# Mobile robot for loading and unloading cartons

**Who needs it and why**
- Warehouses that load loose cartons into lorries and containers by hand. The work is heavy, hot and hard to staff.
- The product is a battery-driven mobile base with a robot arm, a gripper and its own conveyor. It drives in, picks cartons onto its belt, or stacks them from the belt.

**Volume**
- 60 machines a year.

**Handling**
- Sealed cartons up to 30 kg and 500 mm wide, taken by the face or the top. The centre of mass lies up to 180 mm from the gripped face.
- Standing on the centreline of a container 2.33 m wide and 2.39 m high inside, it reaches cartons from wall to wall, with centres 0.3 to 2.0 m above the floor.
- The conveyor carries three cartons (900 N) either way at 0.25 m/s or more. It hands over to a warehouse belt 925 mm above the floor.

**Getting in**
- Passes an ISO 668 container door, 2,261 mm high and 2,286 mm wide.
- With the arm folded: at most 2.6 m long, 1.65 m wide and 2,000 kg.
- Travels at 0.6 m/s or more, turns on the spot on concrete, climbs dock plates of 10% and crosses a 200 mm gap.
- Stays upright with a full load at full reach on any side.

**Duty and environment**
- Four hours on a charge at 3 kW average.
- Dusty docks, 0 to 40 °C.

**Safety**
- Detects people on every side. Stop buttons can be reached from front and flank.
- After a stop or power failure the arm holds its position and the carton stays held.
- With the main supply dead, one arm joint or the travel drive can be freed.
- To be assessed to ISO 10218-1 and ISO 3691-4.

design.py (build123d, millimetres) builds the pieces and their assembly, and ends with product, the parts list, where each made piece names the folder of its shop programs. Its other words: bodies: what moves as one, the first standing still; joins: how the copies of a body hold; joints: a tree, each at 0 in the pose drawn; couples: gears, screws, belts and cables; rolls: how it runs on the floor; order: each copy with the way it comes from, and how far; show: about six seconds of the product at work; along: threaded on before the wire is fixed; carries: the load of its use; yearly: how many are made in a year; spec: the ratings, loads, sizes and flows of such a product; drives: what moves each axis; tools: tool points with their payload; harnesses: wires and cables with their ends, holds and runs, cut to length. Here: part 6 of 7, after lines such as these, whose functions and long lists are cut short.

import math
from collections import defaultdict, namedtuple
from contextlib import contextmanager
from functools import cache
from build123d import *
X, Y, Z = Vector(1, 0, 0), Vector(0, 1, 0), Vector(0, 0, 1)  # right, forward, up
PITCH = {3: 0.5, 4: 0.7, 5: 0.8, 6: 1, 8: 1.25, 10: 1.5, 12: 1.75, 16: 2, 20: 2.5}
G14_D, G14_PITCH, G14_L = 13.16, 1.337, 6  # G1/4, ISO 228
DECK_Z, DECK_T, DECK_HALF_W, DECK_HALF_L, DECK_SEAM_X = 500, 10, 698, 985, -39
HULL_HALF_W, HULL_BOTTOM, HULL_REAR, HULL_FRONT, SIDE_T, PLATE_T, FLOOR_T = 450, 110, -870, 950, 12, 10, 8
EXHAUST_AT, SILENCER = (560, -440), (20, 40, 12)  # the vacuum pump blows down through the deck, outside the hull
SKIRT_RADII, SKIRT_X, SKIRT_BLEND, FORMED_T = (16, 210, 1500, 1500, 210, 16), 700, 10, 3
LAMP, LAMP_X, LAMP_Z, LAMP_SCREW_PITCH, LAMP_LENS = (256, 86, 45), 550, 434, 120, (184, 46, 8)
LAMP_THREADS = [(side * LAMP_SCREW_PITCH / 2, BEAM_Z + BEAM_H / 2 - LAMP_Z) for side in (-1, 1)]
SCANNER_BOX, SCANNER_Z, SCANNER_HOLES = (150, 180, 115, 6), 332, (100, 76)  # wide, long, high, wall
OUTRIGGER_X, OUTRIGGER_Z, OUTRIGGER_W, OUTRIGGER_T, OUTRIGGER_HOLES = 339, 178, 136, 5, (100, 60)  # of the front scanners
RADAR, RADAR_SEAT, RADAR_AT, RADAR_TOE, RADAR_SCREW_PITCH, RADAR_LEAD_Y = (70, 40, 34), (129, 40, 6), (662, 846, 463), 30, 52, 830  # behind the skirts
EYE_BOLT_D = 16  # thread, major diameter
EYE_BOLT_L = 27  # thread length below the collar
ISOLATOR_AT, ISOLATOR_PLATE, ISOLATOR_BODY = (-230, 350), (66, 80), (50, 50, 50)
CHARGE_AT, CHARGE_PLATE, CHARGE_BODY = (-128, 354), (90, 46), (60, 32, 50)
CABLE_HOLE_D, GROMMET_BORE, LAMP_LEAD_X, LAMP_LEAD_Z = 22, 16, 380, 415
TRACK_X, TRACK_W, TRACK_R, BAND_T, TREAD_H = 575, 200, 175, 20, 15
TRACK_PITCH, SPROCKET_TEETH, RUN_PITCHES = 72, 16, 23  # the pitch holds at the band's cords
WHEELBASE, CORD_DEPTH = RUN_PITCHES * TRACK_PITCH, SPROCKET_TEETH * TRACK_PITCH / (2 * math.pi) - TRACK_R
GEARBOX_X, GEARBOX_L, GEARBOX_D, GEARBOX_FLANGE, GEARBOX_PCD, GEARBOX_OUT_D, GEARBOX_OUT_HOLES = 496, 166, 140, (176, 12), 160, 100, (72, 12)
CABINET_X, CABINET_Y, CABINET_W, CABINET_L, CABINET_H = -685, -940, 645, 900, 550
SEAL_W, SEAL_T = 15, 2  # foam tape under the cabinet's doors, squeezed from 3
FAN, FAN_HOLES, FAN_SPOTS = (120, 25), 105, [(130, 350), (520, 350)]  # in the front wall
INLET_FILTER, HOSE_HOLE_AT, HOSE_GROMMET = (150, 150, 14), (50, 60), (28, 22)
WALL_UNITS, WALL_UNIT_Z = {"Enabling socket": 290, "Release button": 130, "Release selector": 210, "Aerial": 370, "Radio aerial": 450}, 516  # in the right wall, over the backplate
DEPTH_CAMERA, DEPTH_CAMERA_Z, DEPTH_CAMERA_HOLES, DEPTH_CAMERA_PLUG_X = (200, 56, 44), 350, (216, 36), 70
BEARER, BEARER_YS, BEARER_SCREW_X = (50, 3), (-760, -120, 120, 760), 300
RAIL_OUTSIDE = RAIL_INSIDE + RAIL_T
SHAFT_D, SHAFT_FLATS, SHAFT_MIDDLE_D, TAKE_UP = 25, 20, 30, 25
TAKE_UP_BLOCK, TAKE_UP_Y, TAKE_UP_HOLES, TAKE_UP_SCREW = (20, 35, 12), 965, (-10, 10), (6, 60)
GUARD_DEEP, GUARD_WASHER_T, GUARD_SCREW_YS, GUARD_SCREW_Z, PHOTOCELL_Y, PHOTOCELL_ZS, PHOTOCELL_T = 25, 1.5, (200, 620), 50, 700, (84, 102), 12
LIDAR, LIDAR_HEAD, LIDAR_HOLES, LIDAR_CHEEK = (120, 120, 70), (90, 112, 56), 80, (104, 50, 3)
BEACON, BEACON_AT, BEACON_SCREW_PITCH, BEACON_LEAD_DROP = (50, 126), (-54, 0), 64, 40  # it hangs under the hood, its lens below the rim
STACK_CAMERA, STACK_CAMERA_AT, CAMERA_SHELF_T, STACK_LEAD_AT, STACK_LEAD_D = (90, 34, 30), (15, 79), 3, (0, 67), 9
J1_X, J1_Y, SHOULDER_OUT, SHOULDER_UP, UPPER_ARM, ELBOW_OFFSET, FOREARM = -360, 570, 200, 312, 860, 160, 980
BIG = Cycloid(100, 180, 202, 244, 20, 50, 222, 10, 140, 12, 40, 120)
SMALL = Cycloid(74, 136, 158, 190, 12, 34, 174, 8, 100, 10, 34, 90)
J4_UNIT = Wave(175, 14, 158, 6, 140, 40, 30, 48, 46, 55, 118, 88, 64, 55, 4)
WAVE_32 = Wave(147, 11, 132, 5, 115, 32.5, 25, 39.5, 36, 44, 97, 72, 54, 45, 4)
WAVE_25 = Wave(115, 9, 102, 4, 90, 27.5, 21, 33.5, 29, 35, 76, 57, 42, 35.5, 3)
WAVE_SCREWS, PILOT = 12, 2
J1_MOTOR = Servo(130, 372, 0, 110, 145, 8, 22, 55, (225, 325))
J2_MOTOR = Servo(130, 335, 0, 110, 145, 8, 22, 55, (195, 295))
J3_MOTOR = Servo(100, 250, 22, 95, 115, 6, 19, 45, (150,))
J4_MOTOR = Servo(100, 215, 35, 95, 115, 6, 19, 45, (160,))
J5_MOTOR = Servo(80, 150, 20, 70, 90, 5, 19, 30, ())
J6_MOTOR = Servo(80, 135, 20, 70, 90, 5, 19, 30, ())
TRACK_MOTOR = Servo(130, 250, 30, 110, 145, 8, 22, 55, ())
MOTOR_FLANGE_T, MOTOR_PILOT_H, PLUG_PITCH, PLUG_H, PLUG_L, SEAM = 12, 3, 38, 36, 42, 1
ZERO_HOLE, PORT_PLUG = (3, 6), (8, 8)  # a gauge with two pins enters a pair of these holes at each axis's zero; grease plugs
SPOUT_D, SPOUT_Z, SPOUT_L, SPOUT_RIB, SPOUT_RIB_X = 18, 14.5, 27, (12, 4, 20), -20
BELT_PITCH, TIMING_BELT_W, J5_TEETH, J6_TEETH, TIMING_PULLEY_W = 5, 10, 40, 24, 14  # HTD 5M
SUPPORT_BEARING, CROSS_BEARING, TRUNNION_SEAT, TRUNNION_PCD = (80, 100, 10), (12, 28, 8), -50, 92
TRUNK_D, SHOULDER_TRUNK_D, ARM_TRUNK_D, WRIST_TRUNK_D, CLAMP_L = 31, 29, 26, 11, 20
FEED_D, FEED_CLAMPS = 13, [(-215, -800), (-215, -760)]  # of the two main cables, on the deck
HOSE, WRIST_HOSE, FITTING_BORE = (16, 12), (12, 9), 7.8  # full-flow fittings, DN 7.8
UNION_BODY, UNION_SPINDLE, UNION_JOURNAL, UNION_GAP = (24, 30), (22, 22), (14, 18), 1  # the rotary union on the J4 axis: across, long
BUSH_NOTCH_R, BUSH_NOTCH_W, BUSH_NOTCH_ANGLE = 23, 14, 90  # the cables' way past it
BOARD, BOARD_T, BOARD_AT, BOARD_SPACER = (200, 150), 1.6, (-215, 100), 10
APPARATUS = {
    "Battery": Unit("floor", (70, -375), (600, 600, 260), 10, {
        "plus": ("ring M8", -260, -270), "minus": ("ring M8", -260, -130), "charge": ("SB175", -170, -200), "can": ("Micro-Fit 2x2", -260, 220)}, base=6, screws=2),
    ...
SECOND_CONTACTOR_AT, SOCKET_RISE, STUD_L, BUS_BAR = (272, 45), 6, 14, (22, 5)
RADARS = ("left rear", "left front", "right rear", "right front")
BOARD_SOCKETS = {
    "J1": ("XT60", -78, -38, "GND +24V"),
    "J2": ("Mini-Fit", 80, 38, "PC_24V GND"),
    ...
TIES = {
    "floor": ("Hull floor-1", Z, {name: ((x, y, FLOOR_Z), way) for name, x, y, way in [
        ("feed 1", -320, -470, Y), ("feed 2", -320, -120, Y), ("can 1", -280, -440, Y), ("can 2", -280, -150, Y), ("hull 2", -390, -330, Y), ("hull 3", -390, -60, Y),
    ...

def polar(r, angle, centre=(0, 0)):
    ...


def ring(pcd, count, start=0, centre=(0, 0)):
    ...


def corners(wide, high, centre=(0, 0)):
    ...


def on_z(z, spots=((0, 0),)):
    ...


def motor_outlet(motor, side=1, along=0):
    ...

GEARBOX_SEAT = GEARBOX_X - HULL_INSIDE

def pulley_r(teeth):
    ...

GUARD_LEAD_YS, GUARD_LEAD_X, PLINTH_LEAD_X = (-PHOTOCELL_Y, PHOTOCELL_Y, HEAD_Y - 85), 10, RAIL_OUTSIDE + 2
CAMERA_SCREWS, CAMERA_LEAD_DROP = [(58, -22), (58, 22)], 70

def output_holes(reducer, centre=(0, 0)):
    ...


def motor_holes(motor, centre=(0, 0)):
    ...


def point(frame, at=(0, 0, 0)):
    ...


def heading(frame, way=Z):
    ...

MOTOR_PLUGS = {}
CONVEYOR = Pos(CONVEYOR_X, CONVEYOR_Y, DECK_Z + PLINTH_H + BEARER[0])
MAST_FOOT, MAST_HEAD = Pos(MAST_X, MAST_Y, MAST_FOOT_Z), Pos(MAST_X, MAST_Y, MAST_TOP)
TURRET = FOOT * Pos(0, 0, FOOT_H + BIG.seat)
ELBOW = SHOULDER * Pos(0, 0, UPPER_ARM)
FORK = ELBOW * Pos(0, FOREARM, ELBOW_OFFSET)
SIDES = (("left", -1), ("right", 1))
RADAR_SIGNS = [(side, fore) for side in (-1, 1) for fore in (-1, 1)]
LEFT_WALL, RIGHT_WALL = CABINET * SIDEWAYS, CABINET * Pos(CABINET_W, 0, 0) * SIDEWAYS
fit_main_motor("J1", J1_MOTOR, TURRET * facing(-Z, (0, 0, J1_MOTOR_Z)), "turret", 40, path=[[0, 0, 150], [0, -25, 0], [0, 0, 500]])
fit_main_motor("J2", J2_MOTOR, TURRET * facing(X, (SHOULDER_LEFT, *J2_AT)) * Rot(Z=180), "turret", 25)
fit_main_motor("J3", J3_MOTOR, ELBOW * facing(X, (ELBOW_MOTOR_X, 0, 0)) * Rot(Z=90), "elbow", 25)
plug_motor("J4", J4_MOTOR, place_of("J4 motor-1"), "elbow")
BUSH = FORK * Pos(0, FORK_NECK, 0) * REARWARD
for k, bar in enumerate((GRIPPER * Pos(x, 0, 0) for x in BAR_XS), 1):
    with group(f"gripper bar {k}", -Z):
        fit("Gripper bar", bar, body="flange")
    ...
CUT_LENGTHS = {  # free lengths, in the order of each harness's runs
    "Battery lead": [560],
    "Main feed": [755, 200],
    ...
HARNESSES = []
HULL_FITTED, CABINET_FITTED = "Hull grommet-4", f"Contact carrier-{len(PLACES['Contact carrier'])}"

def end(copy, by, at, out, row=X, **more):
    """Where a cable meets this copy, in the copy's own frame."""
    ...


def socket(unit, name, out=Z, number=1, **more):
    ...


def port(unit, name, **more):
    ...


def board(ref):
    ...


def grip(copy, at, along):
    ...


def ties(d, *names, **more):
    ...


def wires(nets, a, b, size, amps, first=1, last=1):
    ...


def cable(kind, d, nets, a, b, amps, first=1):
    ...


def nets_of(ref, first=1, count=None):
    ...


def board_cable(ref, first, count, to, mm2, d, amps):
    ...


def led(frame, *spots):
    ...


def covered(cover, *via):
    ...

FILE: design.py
def harness(name, ends, runs, wires=(), cables=(), holds=None, after=CABINET_FITTED):
    """Each run names its ends, holds and points in turn; the free lengths come from the cutting list."""
    lengths, laid = iter(CUT_LENGTHS.get(name, ())), []
    for run in runs:
        run = run if isinstance(run, dict) else {"via": run}
        via = [item for stop in run["via"][:-1] for item in ([stop, next(lengths, 0)] if isinstance(stop, str) else [list(stop)])]
        laid.append({**run, "via": via + run["via"][-1:]})
    if after == HULL_FITTED:  # what rises through the deck is plugged once the cabinet stands
        ends = {key: {**value, "after": CABINET_FITTED} if "board" in value or value["at"][2] > DECK_Z else value for key, value in ends.items()}
        holds = {key: {**value, "after": CABINET_FITTED} if value["at"][2] > DECK_Z else value for key, value in (holds or {}).items()}
    HARNESSES.append({"name": name, "after": after, "ends": ends, "holds": holds or {}, "runs": laid, "wires": list(wires), "cables": list(cables)})


def link(name, a, b, *way, cover=None, **content):
    harness(name, {"a": a, "b": b}, [{"via": ["a", *way, "b"], **({"cover": cover} if cover else {})}], **content)


def pair(plus, minus, size, amps, pins=(1, 2)):
    return [[net, f"a.{pin}", f"b.{pin}", f"{size} {colour}", amps] for net, pin, colour in zip((plus, minus), pins, ("red", "black"))]


def patch(a="a", b="b"):
    return {"kind": "Cat6", "d": 5, "from": a, "to": b, "amps": 0.3}


def hose(a="a", b="b", size=HOSE):
    return {"kind": f"black PU hose {size[0]}x{size[1]}", "colour": "black", "d": size[0], "from": a, "to": b}

# ---- Power
MAIN, MAIN_AMPS, XT60 = "70 mm2 silicone", 226, (2, 1)
STUDS = [end("Isolator-1", "ring M8", (side * 13, 0, -ISOLATOR_BODY[2]), out, -Z) for side, out in ((1, -Y), (-1, -X))]
link("Battery lead", socket("Battery", "plus", X), STUDS[0], (-70, -690, 395), (-40, -750, 330), (-110, -790, 230), (-195, -810, 250), wires=[["BATTERY", "a.1", "b.1", f"{MAIN} red", MAIN_AMPS]], after=HULL_FITTED)
MAIN_HOLDS = [{"clamp": grip(f"Feed clamp-{k}", (0, 0, FEED_D / 2 + 5), X)} for k in (1, 2)]
link("Main feed", STUDS[1], socket("Fuse box", "plus", -Y), (-330, -790, 310), (-350, -720, 240), (-355, -660, 320), (-355, -670, 500), (-320, -770, 540), "clamp", (-150, -803, 535),
     wires=[["+51V", "a.1", "b.1", f"{MAIN} red", MAIN_AMPS]], holds=MAIN_HOLDS[0], after=HULL_FITTED)
link("Main return", socket("Battery", "minus", -X), socket("Fuse box", "minus", -Y), (-280, -540, 400), (-300, -640, 470), (-305, -690, 535), (-280, -750, 522), "clamp", (-145, -757, 535),
     wires=[["0V", "a.1", "b.1", f"{MAIN} black", MAIN_AMPS]], holds=MAIN_HOLDS[1], after=HULL_FITTED)
link("Charging lead", socket("Battery", "charge"), end("Charging socket-1", "lead", (0, 0, -CHARGE_BODY[2]), -Z, pitch=24), (-102, -620, 474), (-120, -730, 390),
     wires=pair("CHARGE", "0V", "25 mm2 flex", 60), after=HULL_FITTED)
link("Arm feed", socket("Fuse box", "arm"), socket("Step-up converter", "supply"), (-250, -570, 690), (-267, -470, 705), wires=pair("ARM_51V", "0V", "35 mm2 silicone", 103))
link("Track feed", socket("Fuse box", "tracks"), socket("Track drive", "supply"), (-290, -650, 620), (-325, -610, 480), (-320, -590, 220), "feed 1", "feed 2", (-290, 40, 290), (-272, 115, 305),
     wires=pair("TRACK_51V", "0V", "25 mm2 silicone", 90), holds=ties(16, "feed 1", "feed 2"), after=HULL_FITTED)
link("Pump feed", socket("Fuse box", "pump"), socket("Vacuum pump", "supply"), (-185, -740, 660), (-140, -715, 590), (-41, -710, 585), "pump", (120, -515, 600), (165, -505, 715),
     wires=pair("PUMP_51V", "0V", "2.5 mm2 silicone", 12, XT60), cover="twisted", holds=ties(8, "pump"))
link("Belt feed", socket("Fuse box", "belt"), socket("Belt drive", "supply"), (-165, -552, 705), wires=pair("BELT_51V", "0V", "2.5 mm2 silicone", 8, XT60))
link("Control feed", socket("Fuse box", "controls"), socket("Control converter", "supply"), (-170, -550, 750), (-165, -400, 735), wires=pair("CONTROL_51V", "0V", "2.5 mm2 silicone", 13, XT60), cover="twisted")
link("Board feed", socket("Control converter", "output"), board("J1"), (-150, -235, 730), (-125, -228, 840), wires=pair("+24V", "GND", "2.5 mm2 silicone", 18.5, XT60), cover="twisted")
link("DC bus", socket("Step-up converter", "bus"), socket("Arm drive", "bus"), (-330, -400, 690), (-385, -460, 715), wires=pair("DC+", "DC-", "2.5 mm2 600 V", 9), cover="orange sleeve")
link("Resistor lead", socket("Arm drive", "resistor"), socket("Braking resistor", "supply"), (-595, -550, 770), (-595, -640, 700), cables=[cable("3x1.5 screened cable 600 V", 7.6, ["DC+", "CHOPPER", "PE"], "a", "b", 4)])
for name, out, b, way in (("drive", -Y, socket("Arm drive", "earth", Y), [(-498, -165, 555), (-475, -145, 605), (-448, -135, 640)]),
                          ("cabinet", Y, end("Earth stud-1", "ring M8", (0, 0, SOCKET_RISE), -Y, Z), [(-462, -55, 555)]),
                          ("converter", X, socket("Step-up converter", "earth", -X), [(-372, -135, 555)])):
    link(f"Earth of the {name}", socket("Earth bar", name, out), b, *way, wires=wires(["PE"], "a", "b", "6 mm2 flex", 0))

# ---- Motors of the tracks and the belt
ENCODER, BRAKE = ["5V", "0V", "DATA+", "DATA-"], ["BRAKE+", "BRAKE-"]
for k, (hand, side) in enumerate(SIDES, 1):
    tie, x = f"{hand} motor", TIES["floor"][2][f"{hand} motor"][0][0]
    harness(f"{hand.title()} track motor", {"motor": end(f"Track motor-{k}", "lead", motor_outlet(TRACK_MOTOR, -side), -X * side, Z, pitch=2),
                                           "power": socket("Track drive", f"{hand} power", pitch=11), "signals": socket("Track drive", f"{hand} signals")},
            [covered("braid", "motor", (side * 100, 722, 250), tie, (x, 390, 210), (-200 + 80 * side, 280, 260), "power"), [tie, (x - 15 * side, 390, 200), (-200 + 35 * side, 280, 250), "signals"]],
            wires([f"{hand} {phase}" for phase in "UVW"], "motor", "power", "16 mm2 silicone", 65, 7),
            [cable("3x2x0.25 screened cable", 6, [f"{hand} {net}" for net in ENCODER + BRAKE], "signals", "motor", [0.1] * 4 + [0.8] * 2)], ties(18, tie), HULL_FITTED)


def through_plinth(y):
    return led(CONVEYOR, (PLINTH_LEAD_X - 20, y, -200), (PLINTH_LEAD_X + 2, y, -BEARER[0]), (RAIL_OUTSIDE + GUARD_LEAD_X - 1, y, 0))


link("Drum motor", socket("Belt drive", "motor", fitted_in_place=True), end("Drum motor shaft-1", "lead", (-SHAFT_D / 2, 0, RAIL_OUTSIDE + GUARD_LEAD_X), -X, Y, pitch=1),
     (-165, -520, 625), (-125, -575, 570), (-41, -590, 555), "drum 1", "drum 2", (590, -520, 510), "drum 3", "drum 4", "drum 5", (600, 720, 530), *through_plinth(GUARD_LEAD_YS[2]),
     cables=[cable("8x1 screened cable", 8, ["U", "V", "W", "HALL 5V", "HALL 0V", "HALL A", "HALL B", "HALL C"], "a", "b", [7] * 3 + [0.02] * 5)], holds=ties(8, *[f"drum {k}" for k in range(1, 6)]), after="Belt guard-1")

# ---- 24 V and signals
link("Computer supply", board("J2"), socket("Computer", "supply"), (-160, -420, 945), wires=pair(*nets_of("J2"), "AWG18", 3.8))
link("Switch supply", board("J3"), socket("Network switch", "supply"), (-150, -420, 915), (-150, -540, 965), (-140, -650, 975), wires=pair(*nets_of("J3"), "AWG18", 1.5), cover="twisted")
link("Controller loom", board("J6"), socket("Safety controller", "inputs"), (-150, -300, 830), wires=wires(nets_of("J6"), "a", "b", "AWG22", 1))
link("Controller outputs", board("J13"), socket("Safety controller", "outputs"), (-175, -300, 830), wires=wires(nets_of("J13"), "a", "b", "AWG22", 0.3), cover="braid")
link("Radio", socket("Safety controller", "radio"), socket("Radio receiver", "signals"), (-160, -390, 800),
     wires=wires("SAFE_24V GND RADIO_A RADIO_B RADIO_RESET RADIO_ENABLE".split(), "a", "b", "AWG22", 0.1), cover="braid")
harness("Contactor coils", {"J8": board("J8"), **{f"K{k}": socket("Contactor", "coil", number=k) for k in (1, 2)}},
        [["J8", (-140, -420, 885), (-150, -640, 890), "K1"], ["J8", (-145, -420, 890), (-160, -750, 893), "K2"]], cables=[board_cable("J8", 4 * k - 3, 4, f"K{k}", 0.34, 4.8, 0.3) for k in (1, 2)])
harness("Console", {"J7": board("J7"), "stop": end("Stop button-1", "ferrule", (0, 0, -50), -Z, pitch=4), "reset": end("Reset button-1", "ferrule", (0, 0, -50), -Z, pitch=6)},
        [covered("braid", "J7", (-200, -300, 990), "console", (-510, -275, 965), "stop"), ["console", (-580, -295, 950), "reset"]],
        wires(nets_of("J7", 1, 4), "J7", "stop", "AWG22", 0.02) + wires(nets_of("J7", 5), "J7", "reset", "AWG22", 0.02, 5), holds=ties(6, "console"))
WALL_PINS = {"Enabling socket": (1, 4, 0.1), "Release button": (5, 2, 1.6), "Release selector": (7, 8, 1.6)}  # first pin, pins, amps
harness("Wall units", {"J14": board("J14"), **{piece: end(f"{piece}-1", "ferrule", (0, 0, -50), -Z, pitch=2.5) for piece in WALL_PINS}},
        [covered("braid", "J14", (-190, -400, 970), "roof 3"), *[covered("braid", "roof 3", (-165, CABINET_Y + WALL_UNITS[piece] + 25, 1015), piece) for piece in WALL_PINS]],
        [wire for piece, (first, count, amps) in WALL_PINS.items() for wire in wires(nets_of("J14", first, count), "J14", piece, "AWG22", amps, first)], holds=ties(8, "roof 3"))
harness("Brake release", {"J17": board("J17"), "standby": socket("Standby battery", "supply"), "arm": socket("Arm drive", "release")},
        [covered("ties", "J17", (-130, -200, 845), (-110, -100, 830), "release"), ["release", (-100, -80, 680), (-180, -95, 680), "standby"], ["release", (-110, -90, 690), (-250, -190, 700), (-370, -250, 720), "arm"]],
        cables=[board_cable("J17", 1, 4, "standby", 0.34, 4.8, [0.2, 0.2, 1.6, 1.6]), board_cable("J17", 5, 8, "arm", 0.25, 6.3, 0.9)], holds=ties(10, "release"))
harness("Fans", {"J11": board("J11"), **{hand: end(f"Fan-{k}", "lead", (-side * 40, FAN[0] / 2, FAN[1] - 5), Y) for k, (hand, side) in enumerate(SIDES, 1)}},
        [covered("braid", "J11", (-200, -220, 1000), "fans", (-490, -120, 970), "left"), ["fans", (-350, -150, 1010), (-230, -100, 955), "right"]],
        wires(nets_of("J11", 1, 2), "J11", "left", "AWG22", 0.2) + wires(nets_of("J11", 3), "J11", "right", "AWG22", 0.2, 3), holds=ties(4, "fans"))
LOOM_SOCKETS = ("J4", "J5", "J9", "J10", "J12", "J15")
RADAR_WAYS = [["hull 1", (-415, -620, 405)], ["left nose", (-300, 918, 150), (-375, 918, 230), (-410, 895, 300)],
              ["rear 3", (380, -790, 135), (420, -700, 140), (424, -625, 230), (424, -640, 380)], ["right nose", (300, 918, 150), (375, 918, 230), (410, 895, 300)]]


def stop_button(number):
    return end(f"Stop button-{number}", "ferrule", (0, 0, -50), -Z, pitch=4)


harness("Control loom", {
    **{ref: board(ref) for ref in LOOM_SOCKETS}, "radars": socket("Safety controller", "radars"),
    "arm": socket("Arm drive", "enable"), "tracks": socket("Track drive", "enable"), "valve": socket("Vacuum valve", "control"), "pump": socket("Vacuum pump", "enable"),
    "monitor": socket("Step-up converter", "monitor"), "resistor": socket("Braking resistor", "cut-out"),
    **{f"{which} scanner": end(f"Safety scanner-{k}", "M12 8", (0, 0, 0), -Z) for k, which in enumerate(("rear", "left", "right"), 1)},
    **{f"{hand} lamp": end(f"Lamp-{k}", "M8 3", (-side * (LAMP[0] / 2 - 9), LAMP_LEAD_Z - LAMP_Z, 0), -Z, Y) for k, (hand, side) in enumerate(SIDES, 1)},
    **{place: end(f"Radar-{k}", "M12 8", (0, 0, 0), -Z) for k, place in enumerate(RADARS, 1)}, "rear stop": stop_button(3), "head stop": stop_button(4),
    **{f"photocell {k}": end(f"Photocell-{k}", "M8 3", (0, PHOTOCELL_ZS[1] - 24, 7), -Y) for k in (1, 2)}},
    [*[covered("ties", ref, (-115, -180, 880 + BOARD_SOCKETS[ref][2]), "wall") for ref in LOOM_SOCKETS], covered("ties", "radars", (-185, -320, 790), (-150, -190, 810), "wall"),
     covered("ties", "wall", (-90, -145, 570), "deck 1", "deck 2", (-160, -500, 515), "deck 3"),
     ["deck 3", (-360, -520, 600), (-430, -505, 705), "arm"], ["deck 3", (-400, -560, 580), (-430, -700, 610), (-455, -800, 650), "valve"], ["deck 3", (-400, -550, 570), (-455, -620, 590), "resistor"],
     ["deck 1", (-125, -300, 570), (-160, -325, 615), "monitor"], ["deck 2", (-110, -550, 560), (-41, -565, 585), (90, -540, 660), (220, -510, 720), "pump"],
     covered("ties", "deck 3", (-350, -530, 540), (-383, -590, 490), "hull 1"),
     covered("ties", "hull 1", (-400, -620, 200), (-375, -680, 140), "rear 1"),
     ["rear 1", "rear 2", "rear 3", (350, -745, 200), (LAMP_LEAD_X, -770, 370), (LAMP_LEAD_X, -880, LAMP_LEAD_Z), "right lamp"],
     ["rear 1", (-275, -715, 200), (-370, -800, 405), (-LAMP_LEAD_X, -880, LAMP_LEAD_Z), "left lamp"], ["rear 2", (60, -750, 170), (40, -740, 300), (0, -850, SCANNER_Z), "rear scanner"],
     covered("ties", "hull 1", (-405, -520, 170), "hull 2", "hull 3"), ["hull 3", (-300, 80, 200), (-220, 130, 235), "tracks"],
     covered("ties", "hull 3", (-330, 55, 130), "hull 4", (-20, 110, 130), "hull 5", (0, 390, 178), "hull 6"),
     *[["hull 6", (side * 20, 722, 180), (side * 30, 830, 140), (side * 110, 910, 135), f"{hand} nose", (side * 305, 908, 160), (side * OUTRIGGER_X, HULL_FRONT, OUTRIGGER_Z), f"{hand} scanner"]
       for hand, side in SIDES],
     covered("ties", "deck 2", (-110, -570, 535), (-41, -635, 552), "cell 1", "cell 2"), ["cell 2", (600, -700, 520), *through_plinth(GUARD_LEAD_YS[0]), "photocell 1"],
     ["cell 2", (610, -540, 510), "cell 3", "cell 4", "cell 5", *through_plinth(GUARD_LEAD_YS[1]), "photocell 2"],
     ["cell 2", (590, -680, 560), (600, -810, 670), "rear stop"], ["cell 5", (610, 640, 560), (580, 790, 670), "head stop"],
     *[[*way, f"{place} radar", (side * 405, fore * RADAR_LEAD_Y, 440), (side * HULL_HALF_W, fore * RADAR_LEAD_Y, RADAR_AT[2]), (side * 570, fore * 870, RADAR_AT[2]), place]
       for place, way, (side, fore) in zip(RADARS, RADAR_WAYS, RADAR_SIGNS)]],
    cables=[board_cable("J4", 1, 4, "arm", 1, 7, [6, 6, 0.05, 0.05]), board_cable("J5", 1, 6, "tracks", 0.5, 6.7, [2.2, 2.2, 0.05, 0.05, 1.6, 1.6]), board_cable("J12", 1, 4, "valve", 0.34, 4.8, 0.2),
            *[board_cable("J12", 2 * k + 5, 2, name, 0.34, 4, 0.02) for k, name in enumerate(("pump", "monitor", "resistor"))],
            *[board_cable("J9", 8 * k + 1, 8, f"{which} scanner", 0.25, 6.3, 0.3) for k, which in enumerate(("rear", "left", "right"))],
            *[cable("6x0.25 cable", 5.6, f"SAFE_24V RADAR_{k}A GND RADAR_{k}B FIELD_1 FIELD_2".split(), "radars", place, 0.15, 6 * k - 5) for k, place in enumerate(RADARS, 1)],
            *[board_cable("J15", 4 * k + 1, 4, name, 0.34, 4.8, 0.02) for k, name in enumerate(("head stop", "rear stop"))],
            *[board_cable("J10", 2 * k + 7, 2, f"{hand} lamp", 0.5, 5, 0.75) for k, (hand, _) in enumerate(SIDES)], *[board_cable("J10", 3 * k - 2, 3, f"photocell {k}", 0.25, 4.3, 0.05) for k in (1, 2)]],
    holds={**ties(28, "wall", "deck 1", "deck 2"), **ties(25, "deck 3"), **ties(22, "hull 1"), **ties(16, "hull 2", "hull 3", "hull 4", "hull 5", "hull 6"), **ties(13, "rear 1", "rear 2"),
           **ties(11, "cell 1", "cell 2", "left nose", "right nose"), **ties(9, "rear 3", "cell 3", "cell 4", "cell 5"), **ties(6, *[f"{place} radar" for place in RADARS])}, after=HULL_FITTED)
for k in (1, 2):
    HARNESSES[-1]["ends"][f"photocell {k}"]["after"] = "@conveyor"
HARNESSES[-1]["after"] = "Radar-4"  # it is laid and tied while the hull's ends are open
for name in ("rear scanner", "left scanner", "right scanner", "left lamp", "right lamp"):
    HARNESSES[-1]["ends"][name]["after"] = HULL_FITTED

# ---- Data
CAN = [cable("3x0.25 screened CAN cable", 4.6, ["CAN_H", "CAN_L", "CAN_0V"], "a", "b", 0.05)]
link("Arm network", socket("Computer", "arm"), socket("Arm drive", "network"), (-300, -505, 850), (-490, -485, 760), cables=[patch()])
link("Computer network", socket("Computer", "network"), socket("Network switch", "computer"), (-185, -645, 935), cables=[patch()])
link("Controller network", socket("Safety controller", "network"), socket("Network switch", "controller"), (-190, -420, 780), (-190, -680, 900), cables=[patch()])
link("Belt CAN", socket("Computer", "can"), socket("Belt drive", "can in"), (-185, -452, 810), (-180, -447, 735), cables=CAN)
link("Track CAN", socket("Belt drive", "can out"), socket("Track drive", "can in"), (-200, -490, 650), (-275, -570, 500), (-280, -560, 220), "can 1", "can 2", (-210, 40, 220), (-165, 115, 235),
     cables=CAN, holds=ties(5, "can 1", "can 2"), after=HULL_FITTED)
link("Battery CAN", socket("Track drive", "can out"), socket("Battery", "can"), (-140, 60, 340), (-180, -110, 425), cables=CAN, after=HULL_FITTED)
harness("Well front", {"port": socket("Network switch", "depth", fitted_in_place=True), "camera": end("Depth camera-1", "RJ45", (-DEPTH_CAMERA_PLUG_X, 0, 0), -Z), "J18": board("J18"), "stop": stop_button(2)},
        [["port", (-175, -735, 980), "roof 2", "roof 1", (-130, -140, 950), (-100, -110, 680), (-110, -41, 610), "well 3", "well 2", (-80, 760, 580), (-70, 850, 750), "well 1", (-250, 835, 830), "camera"],
         ["J18", (-150, -335, 1000), "roof 1"], ["well 1", "well 0", (-570, 810, 805), (-610, 785, 840), "stop"]],
        cables=[patch("port", "camera"), board_cable("J18", 1, 4, "stop", 0.34, 4.8, 0.02)], holds={**ties(5, "roof 2", "well 0"), **ties(9, "roof 1", "well 1", "well 2", "well 3")}, after="Depth camera-1")
COAX = [{"kind": "coax", "d": 2.8, "from": "a", "to": "b", "amps": 0.01}]
link("Aerial lead", socket("Computer", "aerial"), end("Aerial-1", "lead", (0, 0, -50), -Z), (-165, -545, 975), cables=COAX)
link("Radio aerial lead", socket("Radio receiver", "aerial"), end("Radio aerial-1", "lead", (0, 0, -50), -Z), (-165, -482, 850), (-165, -488, 970), cables=COAX)
harness("Mast", {**{f"{name} port": socket("Network switch", name) for name in ("lidar", "camera", "stack")}, "lidar": end("Mast lidar-1", "lead", (0, 0, 0), -Z),
                 "camera": end("Belt camera-1", "RJ45", (CAMERA_SCREWS[0][0], -14.5, -25), -Y, fitted_in_place=True),
                 "stack": end("Stack camera-1", "spring", tuple(Vector(*STACK_LEAD_AT) - Vector(*STACK_CAMERA_AT)), -Z),
                 "J16": board("J16"), "beacon": end("Beacon-1", "spring", (0, BEACON[0] / 2, BEACON_LEAD_DROP), Y, pitch=2.5)},
        [["lidar port", (-175, -820, 955), (-100, -895, 925), "mast 3"], ["camera port", (-165, -835, 940), (-95, -895, 915), "mast 3"], ["stack port", (-155, -850, 925), (-90, -895, 905), "mast 3"],
         covered("ties", "mast 3", "mast 2", (-85, -840, 590), (-95, -730, 590), (-41, -680, 590), (45, -580, 560), "mast 1", *led(MAST_FOOT, (10, -20, -170), (0, 0, -20)), "head"),
         ["head", "lidar"], ["head", *led(MAST_HEAD, (0, -3, -105), (24, -3, -CAMERA_LEAD_DROP), (80, 0, -60), (105, -45, -55), (75, -70, -38)), "camera"],
         ["head", *led(MAST_HEAD, (0, 3, -105), (24, 3, -CAMERA_LEAD_DROP), (55, 35, -62), (25, 67, -45), (*STACK_LEAD_AT, -5)), "stack"],
         ["J16", (-220, -450, 1000), "roof 4", (-220, -800, 1000), (-110, -890, 940), "mast 3"],
         ["head", *led(MAST_HEAD, (-7, -7, -105), (0, -24, -CAMERA_LEAD_DROP), (-12, -60, -55), (-45, -62, -44)), "beacon"]],
        cables=[*[patch(f"{name} port", name) for name in ("lidar", "camera", "stack")], board_cable("J16", 1, 4, "beacon", 0.34, 4.8, 0.1)],
        holds={**ties(12, "mast 1", "mast 2", "mast 3"), **ties(5, "roof 4"), "head": {"at": point(MAST_HEAD, (-5, 0, -180)), "along": [0, 0, 1]}}, after="@mast")

# ---- Vacuum
link("Exhaust hose", port("Vacuum pump", "exhaust"), end("Exhaust silencer-1", "fitting", (0, 0, SILENCER[2]), Z), (540, EXHAUST_AT[1], 600), cables=[hose()])
link("Pump hose", port("Vacuum pump", "inlet"), port("Vacuum reservoir", "inlet"), (50, -510, 630), (-5, -690, 655), cables=[hose()])
link("Valve hose", port("Vacuum reservoir", "outlet"), port("Vacuum valve", "supply", fitted_in_place=True), point(RIGHT_WALL, HOSE_HOLE_AT), cables=[hose()])
link("Wrist hose", end("Union body-1", "fitting", (0, 0, 0), -Z, after="@bush"), end("Swivel elbow-1", "fitting", (-SPOUT_L, 0, SPOUT_Z), -X, Y, fitted_in_place=True),
     *led(FORK, (48, -338, -4), (82, -278, -30), (102, -226, -40), (130, -188, -42), (150, -130, -25)), cables=[hose(size=WRIST_HOSE)], after="J6 belt-1")

# ---- Arm: jacketed cables and the vacuum hose in one braid, in a loop at J1, J2 and J3.
# Through J4 they lie loose: the hose stands still on the axis and ends in the spindle of a rotary union; four thin cables wind half a turn round it over 430 mm.
ARM_ENDS = {"valve": socket("Vacuum valve", "tool"), "union": end("Union spindle-1", "fitting", (0, 0, UNION_SPINDLE[1]), Z)}
ARM_CABLES, WRIST_PLUGS = [hose("valve", "union")], {"J6 power": 17, "J6 encoder": 29, "J5 encoder": 41, "J5 power": 53}
WRIST_PLUG_Y, WRIST_PLUG_Z = -264, -48  # they lie side by side just inside the hatch
for axis, motor, mm2, d, amps in (("J1", J1_MOTOR, 1, 7.5, 5.5), ("J2", J2_MOTOR, 1.5, 8.3, 7), ("J3", J3_MOTOR, 0.75, 6.9, 4.5), ("J4", J4_MOTOR, 0.25, 5.3, 2), ("J5", J5_MOTOR, 0.25, 5.3, 2), ("J6", J6_MOTOR, 0.25, 5.3, 1.5)):
    plugs = MOTOR_PLUGS.get(axis, [])
    uses = {"power": (f"4x{mm2} screened robot cable 600 V", d, [*"UVW", "PE"], amps)}
    if len(plugs) == 4:
        uses.update(brake=("2x0.14 screened robot cable", 3.6, BRAKE, 0.9), encoder=("2x2x0.14 screened robot cable", 4, ENCODER, 0.1), heat=("2x0.14 screened robot cable", 3.6, ["PTC+", "PTC-"], 0.01))
    else:
        uses.update(encoder=("3x2x0.14 screened robot cable", 4, ENCODER + BRAKE, [0.1] * 4 + [0.6] * 2))
    for k, (use, (kind, across, nets, load)) in enumerate(uses.items()):
        name, nets = f"{axis} {use}", [net if net == "PE" else f"{axis} {net}" for net in nets]
        ARM_ENDS[f"{name} socket"] = socket("Arm drive", name)
        ARM_CABLES.append(cable(kind, across, nets, f"{name} socket", name, load))
        if plugs:
            ARM_ENDS[name] = {**end(plugs[k], "M23", (PLUG_L, 0, PLUG_H), X, Y, fitted_in_place=axis == "J1"), "on": f"{axis} motor-1", "drawn": plugs[k], "keyed": "coded inserts"}
            continue
        x = WRIST_PLUGS[name]
        half = {"by": ("Mini-Fit 2x2", "Micro-Fit 2x3")[k], "at": point(FORK, (x, WRIST_PLUG_Y, WRIST_PLUG_Z)), "row": heading(FORK, Z), "body": "forearm", "keyed": "coded housings"}
        ARM_ENDS[name] = {**half, "out": heading(FORK, -Y), "mates": f"{name} lead.a", "after": "J6 belt-1"}
        if axis == "J5":
            outlet, way = (motor_outlet(motor, k - 0.5, 2), Z, X), [(x - 12, -160 - 8 * k, WRIST_PLUG_Z), (x, -205, WRIST_PLUG_Z)]
        else:  # in a loop under the J5 motor
            outlet, way = (motor_outlet(motor, 1, 1 - k), X, Z), on_z(WRIST_PLUG_Z, [polar(34 - 9 * k, angle, (42, -178 - 4 * k)) for angle in (0, 60, 120, 180)])
        link(f"{name} lead", {**half, "out": heading(FORK, Y), "mates": f"Arm.{name}"}, end(f"{axis} motor-1", "lead", *outlet, pitch=1),
             *led(FORK, *way[::-1]), cables=[cable(kind, across, nets, "a", "b", load)], after="J6 belt-1")
ARM_HOLDS = {
    "cabinet": grip("Cable entry-1", (0, 0, -7), Z), "apron": grip("Cable entry-2", (0, 0, -7), Z), "turret": grip("Trunk clamp-1", (0, 0, SHOULDER_TRUNK_D / 2 + 5), X),
    **{name: grip(f"Arm clamp-{k}", (0, 0, ARM_TRUNK_D / 2 + 5), X) for k, name in enumerate(("shoulder", "lower", "upper", "elbow"), 1)},
    "wrist": {**grip("Wrist clamp-1", (0, 0, WRIST_TRUNK_D / 2 + 5), X), "after": "@fork"},
    "J1 fan": {"at": point(TURRET, (0, -140, 130)), "along": [0, 0, 1]}, "J2 fan": {"at": point(TURRET, (-140, 190, 120)), "along": [0, 0, 1]},
}
ARM_HOLDS["elbow"]["after"] = "@bush"  # the hose is drawn back through this clamp as the union goes into the forearm
harness("Arm", ARM_ENDS, [
    *[[name, (at[0] + 10, at[1] + 60, 765), "cabinet"] for name, at in ((name, plug["at"]) for name, plug in ARM_ENDS.items() if name.endswith("socket"))],
    ["valve", (-395, -790, 720), (-365, -560, 800), (-360, -230, 765), "cabinet"],
    covered("braid", "cabinet", *led(TURRET, (0, -480, -290), (0, -380, -440), (0, -250, -400), (0, -195, -200)), "apron", *led(TURRET, (-60, -175, 50), (-160, -100, 28)), "turret",
            *led(TURRET, (-130, 135, 26)), "shoulder", *led(TURRET, (215, 180, 60), (275, 195, 220), (272, 190, 450)), "lower", "upper",
            *led(ELBOW, (275, 30, -120), (265, 75, 85), (180, 84, 152)), "elbow"),
    covered("braid", "apron", *led(TURRET, (0, -150, 68)), "J1 fan"), covered("braid", "turret", *led(TURRET, (-165, 130, 50)), "J2 fan"),
    *[[f"{axis} fan", f"{axis} {use}"] for axis in ("J1", "J2") for use in ("power", "brake")],
    *[["J1 fan", *led(TURRET, (side * PLUG_PITCH / 2, -128, 260)), f"J1 {use}"] for use, side in (("encoder", -1), ("heat", 1))],
    *[["J2 fan", *led(TURRET, (-230, SHOULDER_OUT - side * PLUG_PITCH / 2, 182)), f"J2 {use}"] for use, side in (("encoder", -1), ("heat", 1))],
    *[["elbow", *led(ELBOW, (35, 45, 140), (20, -15, 112), (-5, -55, 85), (-45, -86, 30 + 15 * side)), f"J3 {use}"] for use, side in (("power", -1), ("encoder", 1))],
    ["elbow", "J4 power"], ["elbow", "J4 encoder"],
    ["elbow", *led(ELBOW, (30, 103, 152), (2, 160, ELBOW_OFFSET - 2), (0, 300, ELBOW_OFFSET)), "union"],
    ["elbow", *led(ELBOW, (45, 80, 150), (5, 100, 168), (-7, 155, ELBOW_OFFSET + 9), (-9, 300, ELBOW_OFFSET + 7)), point(BUSH, (*polar(BUSH_NOTCH_R, BUSH_NOTCH_ANGLE), CLAMP_L)), "wrist"],
    *[["wrist", *led(FORK, (x - 14, -322, -14)), name] for name, x in WRIST_PLUGS.items()]],
    cables=ARM_CABLES, holds=ARM_HOLDS, after="@forearm")


# ======== Pieces ========
STEEL, SHEET, ALLOY, ALLOY_SHEET, SPUN, CAST_ALLOY = "mild steel S235", "steel DC01", "aluminium 6061-T6", "aluminium 5052-H32", "aluminium 3003-H14", "aluminium A356"
RED, BLACK, DARK, GREY, ZINC = "#e8383c paint", "#1d1d1f paint", "#353538 paint", "#66676a paint", "zinc steel"
GEARBOX, DRUM_MOTOR = "planetary gearbox 140 of the high-torque series with flange output, 100 to 1, 1000 N m, 1600 peak", "crowned drum motor 100 x 604, brushless 48 V 400 W, 25 to 1, 30 N m"
ROTARY_UNION = "rotary push-in union for vacuum hoses of 16 and 12 mm, bore 9, on ball bearings, drag 0.02 N m"
ROTARY_ELBOW, SCANNER = "rotary push-in elbow G1/4 for 12 mm hose", "safety laser scanner 24 V, 270 degrees, 5 m, two OSSD outputs, fields chosen by four inputs"


def made(material, finish):
    return {"material": material, "finish": finish}


def bought(name, finish, kg, threads=None, material=None):
    entry = {"bought": name, "finish": finish, "grams": round(1000 * kg), "threads": threads, "material": material}
    return {key: value for key, value in entry.items() if value}


def tapped(points, d, run, male=False, pitch=None):
    """Threads that run along z from these points."""
    return [{"male": male, "d": d, "pitch": pitch or PITCH[d], "from": [x, y, z], "to": [x, y, z + run]} for x, y, z in points]


def stud_threads(name):
    """The studs that take a bus bar."""
    unit = APPARATUS[name]
    return tapped([(x, y, unit.size[2] + SOCKET_RISE) for use, (plug, x, y) in unit.sockets.items() if plug == "ring M8" and use not in ("plus", "minus")], 8, STUD_L, male=True)


def set_screw_thread(teeth, bore):
    return [{"male": False, "d": 4, "pitch": PITCH[4], "from": [0, pulley_r(teeth), TIMING_PULLEY_W / 2], "to": [0, bore / 2, TIMING_PULLEY_W / 2]}]


def servo(axis, motor, rating, kg):
    name = f"servo motor {motor.frame} frame {rating}, with 24 V brake, absolute encoder and shaft seal"
    return {f"{axis} motor": bought(name, "#3e3e42 paint", 0.75 * kg), f"{axis} rotor": bought(name, "bright steel", 0.25 * kg, tapped(on_z(motor.shaft_l), 6, -16))}


def cycloid(axis, reducer, rating, kg):
    name = f"cycloidal reducer {rating}, sealed, with angular-contact main bearings"
    threads = tapped(on_z(0, output_holes(reducer)), reducer.out_screw, -2 * reducer.out_screw)
    return {f"{axis} reducer case": bought(name, "grey steel", 0.35 * kg), f"{axis} reducer output": bought(name, "bright steel", 0.6 * kg, threads), f"{axis} input gear": bought(name, "bright steel", 0.05 * kg)}


def hollow_unit(axis, wave, kind, rating, kg):
    name = f"{kind} reducer, hollow unit {rating}, bore {wave.bore}, with output pilot"
    return {f"{axis} reducer case": bought(name, "grey steel", 0.74 * kg),
            f"{axis} reducer output": bought(name, "bright steel", 0.2 * kg, tapped(on_z(wave.out_z, ring(wave.out_pcd, WAVE_SCREWS)), wave.screw, -2 * wave.screw - 1)),
            f"{axis} reducer input": bought(name, "bright steel", 0.06 * kg, tapped(on_z(-wave.in_z, ring(wave.in_pcd, 6)), wave.in_screw, 5.6))}


def bearing(kind, name):
    return {f"{kind} {which} ring": {"bought": name, "finish": "bright steel", "material": "bearing steel 100Cr6"} for which in ("inner", "outer")}


MADE = {
    "Hull floor": made(STEEL, BLACK),
    "Hull side": made(STEEL, BLACK),
    "Rear plate": made(STEEL, BLACK),
    "Front plate": made(STEEL, BLACK),
    "Bulkhead": made(STEEL, BLACK),
    "Cross beam": made(STEEL, BLACK),
    "End beam": made(STEEL, BLACK),
    "Arm seat": made(STEEL, BLACK),
    "Jack lug": made(STEEL, BLACK),
    "Left deck": made(STEEL, BLACK),
    "Right deck": made(STEEL, BLACK),
    "Skirt": made("ABS", "#232325 plastic"),
    "Skirt bracket": made("structural steel S355", BLACK),
    "Scanner bracket": made(STEEL, BLACK),
    "Stub axle": made("steel C45", ZINC),
    "Axle washer": made(STEEL, ZINC),
    "End washer": made(STEEL, ZINC),
    "Idler": made("cast iron", BLACK),
    "Road roller": made("cast iron", BLACK),
    "Sprocket hub": made("steel C45", BLACK),
    "Sprocket plate": made("structural steel S355", BLACK),
    "Cabinet shell": made(SHEET, RED),
    "Cabinet left side": made(SHEET, RED),
    "Cabinet right side": made(SHEET, RED),
    "Side door": made("ABS", RED),
    "Side door trim": made(ALLOY_SHEET, GREY),
    "Rear door": made(SHEET, RED),
    "Rear door trim": made(ALLOY_SHEET, GREY),
    "Well door": made(SHEET, RED),
    "Well door trim": made(ALLOY_SHEET, GREY),
    "Top hatch": made(ALLOY_SHEET, GREY),
    "Console": made(STEEL, BLACK),
    "Backplate": made("galvanised steel DX51D", ZINC),
    "Interface board": made("FR4", "green plastic"),
    "Well left side": made(SHEET, RED),
    "Well right side": made(SHEET, RED),
    "Well lid": made(SHEET, RED),
    "Well front": made(SHEET, RED),
    "Nose cheek": made(SHEET, RED),
    "Plinth shell": made(SHEET, RED),
    "Plinth side": made(SHEET, RED),
    "Plinth outer side": made(SHEET, RED),
    "Plinth door": made(SHEET, RED),
    "Plinth angle": made(STEEL, RED),
    "Bearer": made(STEEL, BLACK),
    "Rail": made(SHEET, RED),
    "Mirrored rail": made(SHEET, RED),
    "Slider bed": made("stainless steel 304", "stainless steel"),
    "Take-up block": made(STEEL, ZINC),
    "Pulley tube": made(STEEL, ZINC),
    "Pulley hub": made(STEEL, ZINC),
    "Tail shaft": made("steel C45", "blackened steel"),
    "Belt guard": made("ABS", RED),
    "Mast foot": made(STEEL, BLACK),
    "Mast socket": made(STEEL, BLACK),
    "Mast lug": made(STEEL, BLACK),
    "Mast": made(STEEL, BLACK),
    "Mast cap": made(ALLOY, BLACK),
    "Hood": made(SPUN, "#232b36 paint"),
    "Foot": made("ductile iron", BLACK),
    "Turret": made("ductile iron", RED),
    "J1 motor ring": made(STEEL, "blackened steel"),
    "Apron": made(SPUN, BLACK),
    "Cable hood": made("PA12", "black plastic"),
    "Upper arm": made(CAST_ALLOY, RED),
    "Shoulder cover": made(ALLOY_SHEET, RED),
    "Elbow cover": made(ALLOY_SHEET, RED),
    "Elbow": made(CAST_ALLOY, RED),
    "J4 motor plate": made(ALLOY, DARK),
    "J4 pinion": made("alloy steel 42CrMo4", "bright steel"),
    "J4 gear": made("alloy steel 42CrMo4", "bright steel"),
    "J4 collar": made(ALLOY, BLACK),
    "Spare socket plate": made(ALLOY_SHEET, DARK),
    "Forearm": made(ALLOY, DARK),
    "Cable tube": made("stainless steel 303", "stainless steel"),
    "Wrist fork": made(CAST_ALLOY, BLACK),
    "Wrist motor plate": made(ALLOY, "aluminium"),
    "Left wrist cover": made("PA12", "#a5161b paint"),
    "Right wrist cover": made("PA12", BLACK),
    "Wrist body": made(ALLOY, BLACK),
    "Trunnion": made("steel C45", "blackened steel"),
    "Bearing retainer": made(STEEL, "blackened steel"),
    "Cross shaft": made("steel C45", "blackened steel"),
    "Air pipe": made(ALLOY, "aluminium"),
    "Drop pipe": made("stainless steel 304", "stainless steel"),
    "Tool stem": made(ALLOY, "aluminium"),
    "Manifold": made(ALLOY, "aluminium"),
    "Manifold lid": made(ALLOY_SHEET, "aluminium"),
    "Gripper bar": made("aluminium 6063-T6", "aluminium"),
    "Bar end cap": made(ALLOY_SHEET, BLACK),
    "Bar gasket": made("rubber NBR", "black rubber"),
    "Plate cleat": made(STEEL, BLACK),
    "Battery hook": made(STEEL, BLACK),
    "Deck hatch": made(STEEL, BLACK),
    "Plinth rib": made(SHEET, RED),
    "Mast pad": made(STEEL, RED),
    "Idler slide": made("structural steel S355", ZINC),
    "Idler axle": made("structural steel S355", ZINC),
    "Guide disc": made("structural steel S355", BLACK),
    "Scanner outrigger": made("structural steel S355", BLACK),
    "Nip block": made(ALLOY_SHEET, "aluminium"),
    "Stop pin": made("alloy steel 42CrMo4", "bright steel"),
    "Shoulder pressure ring": made("alloy steel 42CrMo4", "blackened steel"),
    "Elbow pressure ring": made("alloy steel 42CrMo4", "blackened steel"),
    "Bus bar": made("copper", "copper"),
    "Link bar": made("copper", "copper"),
    "Camera shelf": made(SHEET, BLACK),
    "Apron rib": made(ALLOY_SHEET, BLACK),
    "Stop post": made("structural steel S355", "blackened steel"),
    "Stop dog": made("alloy steel 42CrMo4", "bright steel"),
    "Wheel spacer": made(STEEL, "blackened steel"),
    "Scanner seat": made(STEEL, BLACK),
    "Scanner skid": made(STEEL, BLACK),
    "Radar seat": made(STEEL, BLACK),
    "Plug hatch": made(ALLOY_SHEET, BLACK),
    "Well corner": made(SHEET, RED),
    "J6 motor housing": made(ALLOY, GREY),
    "Drum bracket": made(STEEL, ZINC),
}
BOUGHT = {
    "Track": bought(f"rubber track {TRACK_W} x {TRACK_PITCH} x {2 * RUN_PITCHES + SPROCKET_TEETH}, twin drive lugs, cords {CORD_DEPTH:.1f} from the inner face", "#4c4c4e rubber", 38, material="rubber NR"),
    "Gearbox case": bought(GEARBOX, DARK, 11, tapped(on_z(-GEARBOX_SEAT, ring(GEARBOX_PCD, 8, 22.5)), 8, -GEARBOX_FLANGE[1]) + tapped(on_z(-GEARBOX_L, motor_holes(TRACK_MOTOR)), 8, 16)),
    "Gearbox output": bought(GEARBOX, "bright steel", 6, tapped(on_z(0, ring(*GEARBOX_OUT_HOLES)), 10, -22)),
    "Gearbox sun": bought(GEARBOX, "bright steel", 0.6),
    **servo("Track", TRACK_MOTOR, "48 V 3 kW 9.5 N m, 4000 rpm at most", 12.5),
    **servo("J1", J1_MOTOR, "400 V 3 kW 14.3 N m", 17),
    **servo("J2", J2_MOTOR, "400 V 5 kW 15.8 N m", 17),
    **servo("J3", J3_MOTOR, "400 V 2.5 kW 8 N m", 8.5),
    **servo("J4", J4_MOTOR, "400 V 1 kW 3.2 N m", 5.5),
    **servo("J5", J5_MOTOR, "400 V 1 kW 3.2 N m", 3.1),
    **servo("J6", J6_MOTOR, "400 V 750 W 2.4 N m", 2.7),
    **cycloid("J1", BIG, "140 to 1, 2000 N m", 22),

    **cycloid("J2", BIG, "160 to 1, 2000 N m", 22),
    **cycloid("J3", SMALL, "140 to 1, 900 N m", 9.5),
    **hollow_unit("J4", J4_UNIT, "cycloidal", "170, 100 to 1, 420 N m, in two roller bearings for a tilting moment of 2000 N m", 9.5),
    **hollow_unit("J5", WAVE_32, "strain wave", "32 of the high-torque series SHG, 100 to 1, 178 N m", 4.4),
    **hollow_unit("J6", WAVE_25, "strain wave", "25, 80 to 1, 63 N m", 2.1),
    "J5 reducer pulley": bought("timing pulley HTD 5M, 40 teeth, bolted, with pilot", "aluminium", 0.07),
    "J5 motor pulley": bought("timing pulley HTD 5M, 40 teeth, bore 19 keyed", "aluminium", 0.1, set_screw_thread(J5_TEETH, J5_MOTOR.shaft_d)),
    "J6 motor pulley": bought("timing pulley HTD 5M, 24 teeth, bore 19 keyed", "aluminium", 0.03, set_screw_thread(J6_TEETH, J6_MOTOR.shaft_d)),
    "Cross shaft pulley": bought("timing pulley HTD 5M, 24 teeth, bore 12", "aluminium", 0.03, set_screw_thread(J6_TEETH, CROSS_BEARING[0])),
    "J5 belt": bought("timing belt HTD 500-5M-10", "black rubber", 0.02, material="rubber CR"),
    "J6 belt": bought("timing belt HTD 620-5M-10", "black rubber", 0.02, material="rubber CR"),
    "Mitre gear": bought("mitre bevel gear, module 2, 30 teeth, hardened, with pilot", "blackened steel", 0.16),
    **bearing("Wheel bearing", "ball bearing 6206-2RS C3, 30 x 62 x 16, 19.5 kN"),
    **bearing("Pulley bearing", "ball bearing 6205-2RS C3, 25 x 52 x 15, 14 kN"),
    **bearing("Cross bearing", "ball bearing 6001-2RS C3, 12 x 28 x 8, 5.1 kN"),
    **bearing("Support bearing", "thin section bearing 80 x 100 x 10, radial, 15 kN"),
    "J4 seal": bought("shaft seal DIN 3760 42 x 62 x 7", "black rubber", 0.01, material="rubber NBR"),
    "Stem seal": bought("shaft seal DIN 3760 12 x 22 x 5", "black rubber", 0.003, material="rubber NBR"),
    "Port ring": {"bought": "ORING 16x2", "material": "rubber NBR"},
    "Dowel": {"bought": "ISO2338 12x40"},
    "Set screw": {"bought": "ISO4026 M4x6"},
    "Mast set screw": {"bought": "ISO4026 M10x40"},
    "Clinch nut M4": {"bought": "CLINCH M4"},
    "Clinch nut M5": {"bought": "CLINCH M5"},
    "Clinch nut M6": {"bought": "CLINCH M6"},
    "Circlip": {**bought("shaft circlip DIN 471 25 x 1.2, groove 23.9 x 1.3", "blackened steel", 0.002, material="spring steel"), "flexible": True},
    "Pulley spacer": bought("spacer sleeve 12.1 x 16 x 3", "bright steel", 0.002),
    "Cross spacer": bought("spacer sleeve 12.1 x 16 x 10.5", "bright steel", 0.007),
    "Earth stud": bought("welded earthing stud M8 with nut", "bright steel", 0.025, material=STEEL),
    "Earth bar": bought("earth bar with three M8 studs and nuts", "brass", 0.5),
    "Take-up screw": bought("fully threaded cap screw M6 x 60, self-locking by a nylon patch", "black zinc steel", 0.015, tapped(on_z(0), TAKE_UP_SCREW[0], -TAKE_UP_SCREW[1], male=True)),
    "Jack screw": {"bought": "ISO4017 M12x110"},
    "Nut M12": {"bought": "ISO4032 M12"},
    "Nut M5": {"bought": "ISO4032 M5"},
    "Bearer sleeve": bought("spacer sleeve 6.6 x 12 x 43.7", ZINC, 0.027),
    "Bearer plug": bought("ribbed tube plug 50 x 50", "black rubber", 0.012, material="TPE"),
    "Buffer": bought("polyurethane bush 21.6 x 28 x 41, 95 Shore A", "black rubber", 0.012, material="TPU"),
    "Short buffer": bought("polyurethane bush 21.6 x 28 x 30, 95 Shore A", "black rubber", 0.009, material="TPU"),
    "J3 buffer": bought("polyurethane buffer block 28 x 40 x 45, 95 Shore A, steel-faced, 240 J at 26 kN", "#d8343a rubber", 0.08, material="TPU"),
    "Grease plug": bought("sealing screw plug M8", ZINC, 0.005, tapped(on_z(0), 8, -8, male=True)),
    "Pipe plug": bought("sealing screw plug G1/4", "nickel", 0.01, tapped(on_z(0), G14_D, -G14_L, True, G14_PITCH)),
    "Swivel spindle": bought(ROTARY_ELBOW, "nickel", 0.015, tapped(on_z(0), G14_D, -G14_L, True, G14_PITCH)),
    "Swivel elbow": bought(ROTARY_ELBOW, "nickel", 0.03),
    "Suction cup": bought("bellows suction cup 50 mm, 2.5 folds, with touch valve and sealing ring, G1/4 male, 66 N", "black rubber", 0.04, tapped(on_z(0), G14_D, G14_L, True, G14_PITCH)),
    "Drum motor shaft": bought(DRUM_MOTOR, "bright steel", 8, tapped(on_z(0.5 - RAIL_OUTSIDE), 8, 14)),
    "Drum motor shell": bought(DRUM_MOTOR, DARK, 7),
    "Conveyor belt": bought("conveyor belt 600 x 3, PVC on polyester", "#2b2b2d rubber", 8, material="rubber"),
    "Shaft washer": bought("penny washer M8, 30 x 1.5", "blackened steel", 0.008),
    "Guard washer": bought("rubber washer 5.3 x 12 x 1.5", "black rubber", 0.001, material="rubber EPDM"),
    "Guard standoff": bought("hexagon standoff M5 x 22, male and female", ZINC, 0.013, tapped(on_z(0), 5, -6, male=True) + tapped(on_z(GUARD_DEEP - FORMED_T), 5, -12)),
    "Backplate standoff": bought("weld standoff M5, 14 x 10", "bright steel", 0.01, tapped(on_z(BOARD_SPACER), 5, -BOARD_SPACER), STEEL),
    "Board spacer": bought("spacer sleeve 3.2 x 6 x 10", "aluminium", 0.001),
    "Motor plug": bought("angled push-pull motor plug M23, keyed", DARK, 0.1),
    "Trunk clamp": bought(f"cable clamp DIN 3015, {SHOULDER_TRUNK_D} mm", "black plastic", 0.02, material="PP"),
    "Arm clamp": bought(f"cable clamp DIN 3015, {ARM_TRUNK_D} mm", "black plastic", 0.02, material="PP"),
    "Wrist clamp": bought(f"cable clamp DIN 3015, {WRIST_TRUNK_D} mm", "black plastic", 0.01, material="PP"),
    "Feed clamp": bought(f"cable clamp DIN 3015, {FEED_D} mm", "black plastic", 0.01, material="PP"),
    "Cable entry": bought(f"split cable gland with flange, {TRUNK_D} mm", "black plastic", 0.02, material="PA6"),
    "Hull grommet": bought("rubber grommet 22 x 16 for 10 mm plate", "black rubber", 0.004, material="rubber EPDM"),
    "Side grommet": bought("rubber grommet 22 x 16 for 12 mm plate", "black rubber", 0.004, material="rubber EPDM"),
    "Bracket grommet": bought("rubber grommet 22 x 16 for a 16 mm wall", "black rubber", 0.005, material="rubber EPDM"),
    "Plinth grommet": bought("rubber grommet 22 x 16 for 3 mm sheet", "black rubber", 0.003, material="rubber EPDM"),
    "Deck edge trim": bought("edge protecting strip for 10 mm plate", "black rubber", 0.03, material="rubber EPDM"),
    "Wall edge trim": bought("edge protecting strip for 2 mm sheet", "black rubber", 0.02, material="rubber EPDM"),
    "Lamp": bought("LED work lamp 24 V 18 W", "white plastic", 0.8, tapped(on_z(0, LAMP_THREADS), 6, 12)),
    "Safety scanner": bought(SCANNER, BLACK, 0.6),
    "Scanner window": bought(SCANNER, "#f01414 plastic", 0.1),
    "Radar": bought("safety radar sensor 24 V 3.6 W, 60 GHz, 110 degrees, 5 m, two OSSD outputs, fields chosen by two inputs", "black plastic", 0.15),
    "Mast lidar": bought("navigation lidar 360 degrees, PoE 8 W", "#22252b paint", 1.1, tapped(on_z(0, corners(LIDAR_HOLES, LIDAR_HOLES)), 5, 12)),
    "Belt camera": bought("GigE camera with lens, PoE 3 W", BLACK, 0.15),
    "Depth camera": bought("stereo depth camera, PoE 10 W", BLACK, 0.8),
    "Photocell": bought("diffuse photoelectric sensor 24 V PNP", "black plastic", 0.03),
    "Isolator": bought("battery isolator switch 60 V 300 A", GREY, 0.3),
    "Charging socket": bought("charging socket SB175 in a panel housing", "black plastic", 0.25),
    "Stop button": bought("emergency stop button 22 mm, twist release, 2 NC", "#5a1618 plastic", 0.07, tapped(on_z(0), 22, -20, True, 1)),
    "Reset button": bought("push button 22 mm, 1 NO", "#30343c plastic", 0.04, tapped(on_z(0), 22, -20, True, 1)),
    "Button nut": bought("ring nut M22 x 1", "black plastic", 0.003, tapped(on_z(0), 22, 6, pitch=1)),
    "Contact carrier": bought("mounting collar and contact carrier for a 22 mm operator, panels of 1 to 6 mm", "black plastic", 0.02, tapped(on_z(0), 22, 14, pitch=1)),
    "Release button": bought("flush push button 22 mm, 1 NO, 24 V 3 A", "#30343c plastic", 0.04, tapped(on_z(0), 22, -20, True, 1)),
    "Release selector": bought("key selector switch 22 mm, off and seven ways, 24 V 3 A", "black plastic", 0.07, tapped(on_z(0), 22, -20, True, 1)),
    "Release sign": bought("self-adhesive warning sign 140 x 56 x 1.5, engraved: Arm falls while button is held. Sling or prop it before freeing J2 or J3", "yellow plastic", 0.012, material="ABS"),
    "Standby battery": bought("standby battery module 24 V 1.5 Ah, LiFePO4 with charger, BMS protection, thermistor and 3 A fuse", GREY, 0.8),
    "Radio receiver": bought("safety radio receiver 24 V 2 W, two stop outputs, reset and enabling outputs", "yellow plastic", 0.25),
    "Radio handset": bought("cordless safety radio handset with stop, reset and enabling keys, and a holding magnet in its back", "yellow plastic", 0.35),
    "Radio aerial": bought("puck aerial 22 mm for the safety radio, with coaxial lead", "black plastic", 0.06, tapped(on_z(0), 22, -20, True, 1)),
    "Tow eye": bought("eye bolt DIN580 M16, 700 kg, steel C15E, zinc-plated", ZINC, 0.273, tapped(on_z(0), EYE_BOLT_D, -EYE_BOLT_L, male=True)),
    "Fan": bought("fan 120 x 25, 24 V 5 W", "black plastic", 0.17),
    "Battery": bought("LiFePO4 battery 51.2 V 300 Ah with BMS protection, thermistors, 250 A main fuse and 80 A charging fuse", DARK, 160),
    "Track drive": bought("two-channel servo drive 48 V 2 x 70 A, 140 A peak, supply limited to 90 A, with brake outputs, brake release input and STO", "aluminium", 2.5),
    "Arm drive": bought("six-axis servo drive 560 V DC, 40 A peak, with brake outputs, brake release inputs, STO and safely limited position", DARK, 12),
    "Step-up converter": bought("isolated DC converter 48 V to 560 V 5 kW, 10 kW peak, with precharge and insulation monitor", "aluminium", 7),
    "Braking resistor": bought("enclosed braking resistor 40 ohm 500 W with thermal switch", "aluminium", 1.5),
    "Vacuum pump": bought("enclosed dry vane vacuum pump 48 V 550 W 16 m3/h on rubber mounts", GREY, 16),
    "Exhaust silencer": bought("sintered silencer M20 with push-in fitting for 16 mm hose", "nickel", 0.1, tapped(on_z(0), SILENCER[0], -DECK_T, True)),
    "Vacuum valve": bought("3/2 vacuum valve 24 V, bore 12, with filter and vacuum switch: without power it holds the vacuum, with power it vents the gripper", "aluminium", 0.9),
    "Fuse box": bought("fuse box 58 V with two buses: 20 and 20 A permanent; 125, 100 and 15 A switched, with a precharge resistor of 47 ohm", "black plastic", 2, stud_threads("Fuse box")),
    "Contactor": bought("DC contactor 250 A, coil 24 V, with mirror contact", "black plastic", 0.5, stud_threads("Contactor")),
    "Belt drive": bought("brushless motor drive 48 V 20 A, CAN", "aluminium", 0.5),
    "Control converter": bought("DC converter 48 V to 24 V 600 W", "aluminium", 1.1),
    "Safety controller": bought("programmable safety controller 24 V, 32 inputs, 16 outputs, two test outputs", "yellow plastic", 0.5),
    "Computer": bought("fanless industrial computer 24 V 90 W, EtherCAT, CAN and Wi-Fi", DARK, 2.6),
    "Network switch": bought("PoE network switch 24 V, 6 ports", GREY, 0.5),
    "Blanking cap": bought("blanking cap 20 mm", "black rubber", 0.005, material="TPE"),
    "Cabinet grommet": bought("rubber grommet 22 x 16 for 2 mm sheet", "black rubber", 0.002, material="rubber EPDM"),
    "Tie mount": bought("fir-tree cable tie mount 26 x 18 for a 6.5 mm hole, 220 N", "black plastic", 0.004, material="PA6"),
    "Tie saddle": bought("spot-weld cable tie saddle 40 x 16, steel 1.5 mm", RED, 0.01, material=SHEET),
    "Forearm bush": bought("rubber insert 63 x 20 with a central hole and a cable notch", "black rubber", 0.045, material="rubber EPDM"),
    "Union body": bought(ROTARY_UNION, "nickel", 0.06),
    "Union spindle": bought(ROTARY_UNION, "nickel", 0.04),
    "Vacuum reservoir": bought("vacuum reservoir 15 litres with a non-return valve at its pump port", GREY, 7),
    **{f"{door} seal": bought(f"self-adhesive EPDM foam tape {SEAL_W} x 3, from the roll", "black rubber", kg, material="rubber EPDM") for door, kg in (("Side door", 0.02), ("Rear door", 0.015), ("Top hatch", 0.01))},
    "Hose grommet": bought("rubber grommet 28 x 22 for 2 mm sheet", "black rubber", 0.003, material="rubber EPDM"),
    "Inlet filter": bought("filter mat G3 in a louvred frame 150 x 150", "black plastic", 0.12),
    "Enabling socket": bought("panel socket M12 for an enabling switch, in a 22 mm housing with cap", "black plastic", 0.04, tapped(on_z(0), 22, -20, True, 1)),
    "Beacon": bought("flange-mounted beacon 50 mm with sounder, 24 V 4 W", "#e89a1c plastic", 0.15),
    "Aerial": bought("Wi-Fi puck aerial 22 mm with coaxial lead", "black plastic", 0.06, tapped(on_z(0), 22, -20, True, 1)),
    "Stack camera": bought("compact stereo depth camera, 87 x 58 degrees, PoE 5 W", BLACK, 0.2),
    "Foot cap": bought("sealing end cap VK 200 x 13", "black rubber", 0.3, material="rubber NBR"),
    "Port plug": bought("headless sealing plug M8", ZINC, 0.002, tapped(on_z(0), PORT_PLUG[0], -PORT_PLUG[1], male=True)),
    "J4 dowel": {"bought": "ISO2338 6x20"},
    "Air pipe dowel": {"bought": "ISO2338 5x16"},
    "Nut M8": {"bought": "ISO4032 M8"},
    "Nut M16": {"bought": "ISO4032 M16"},
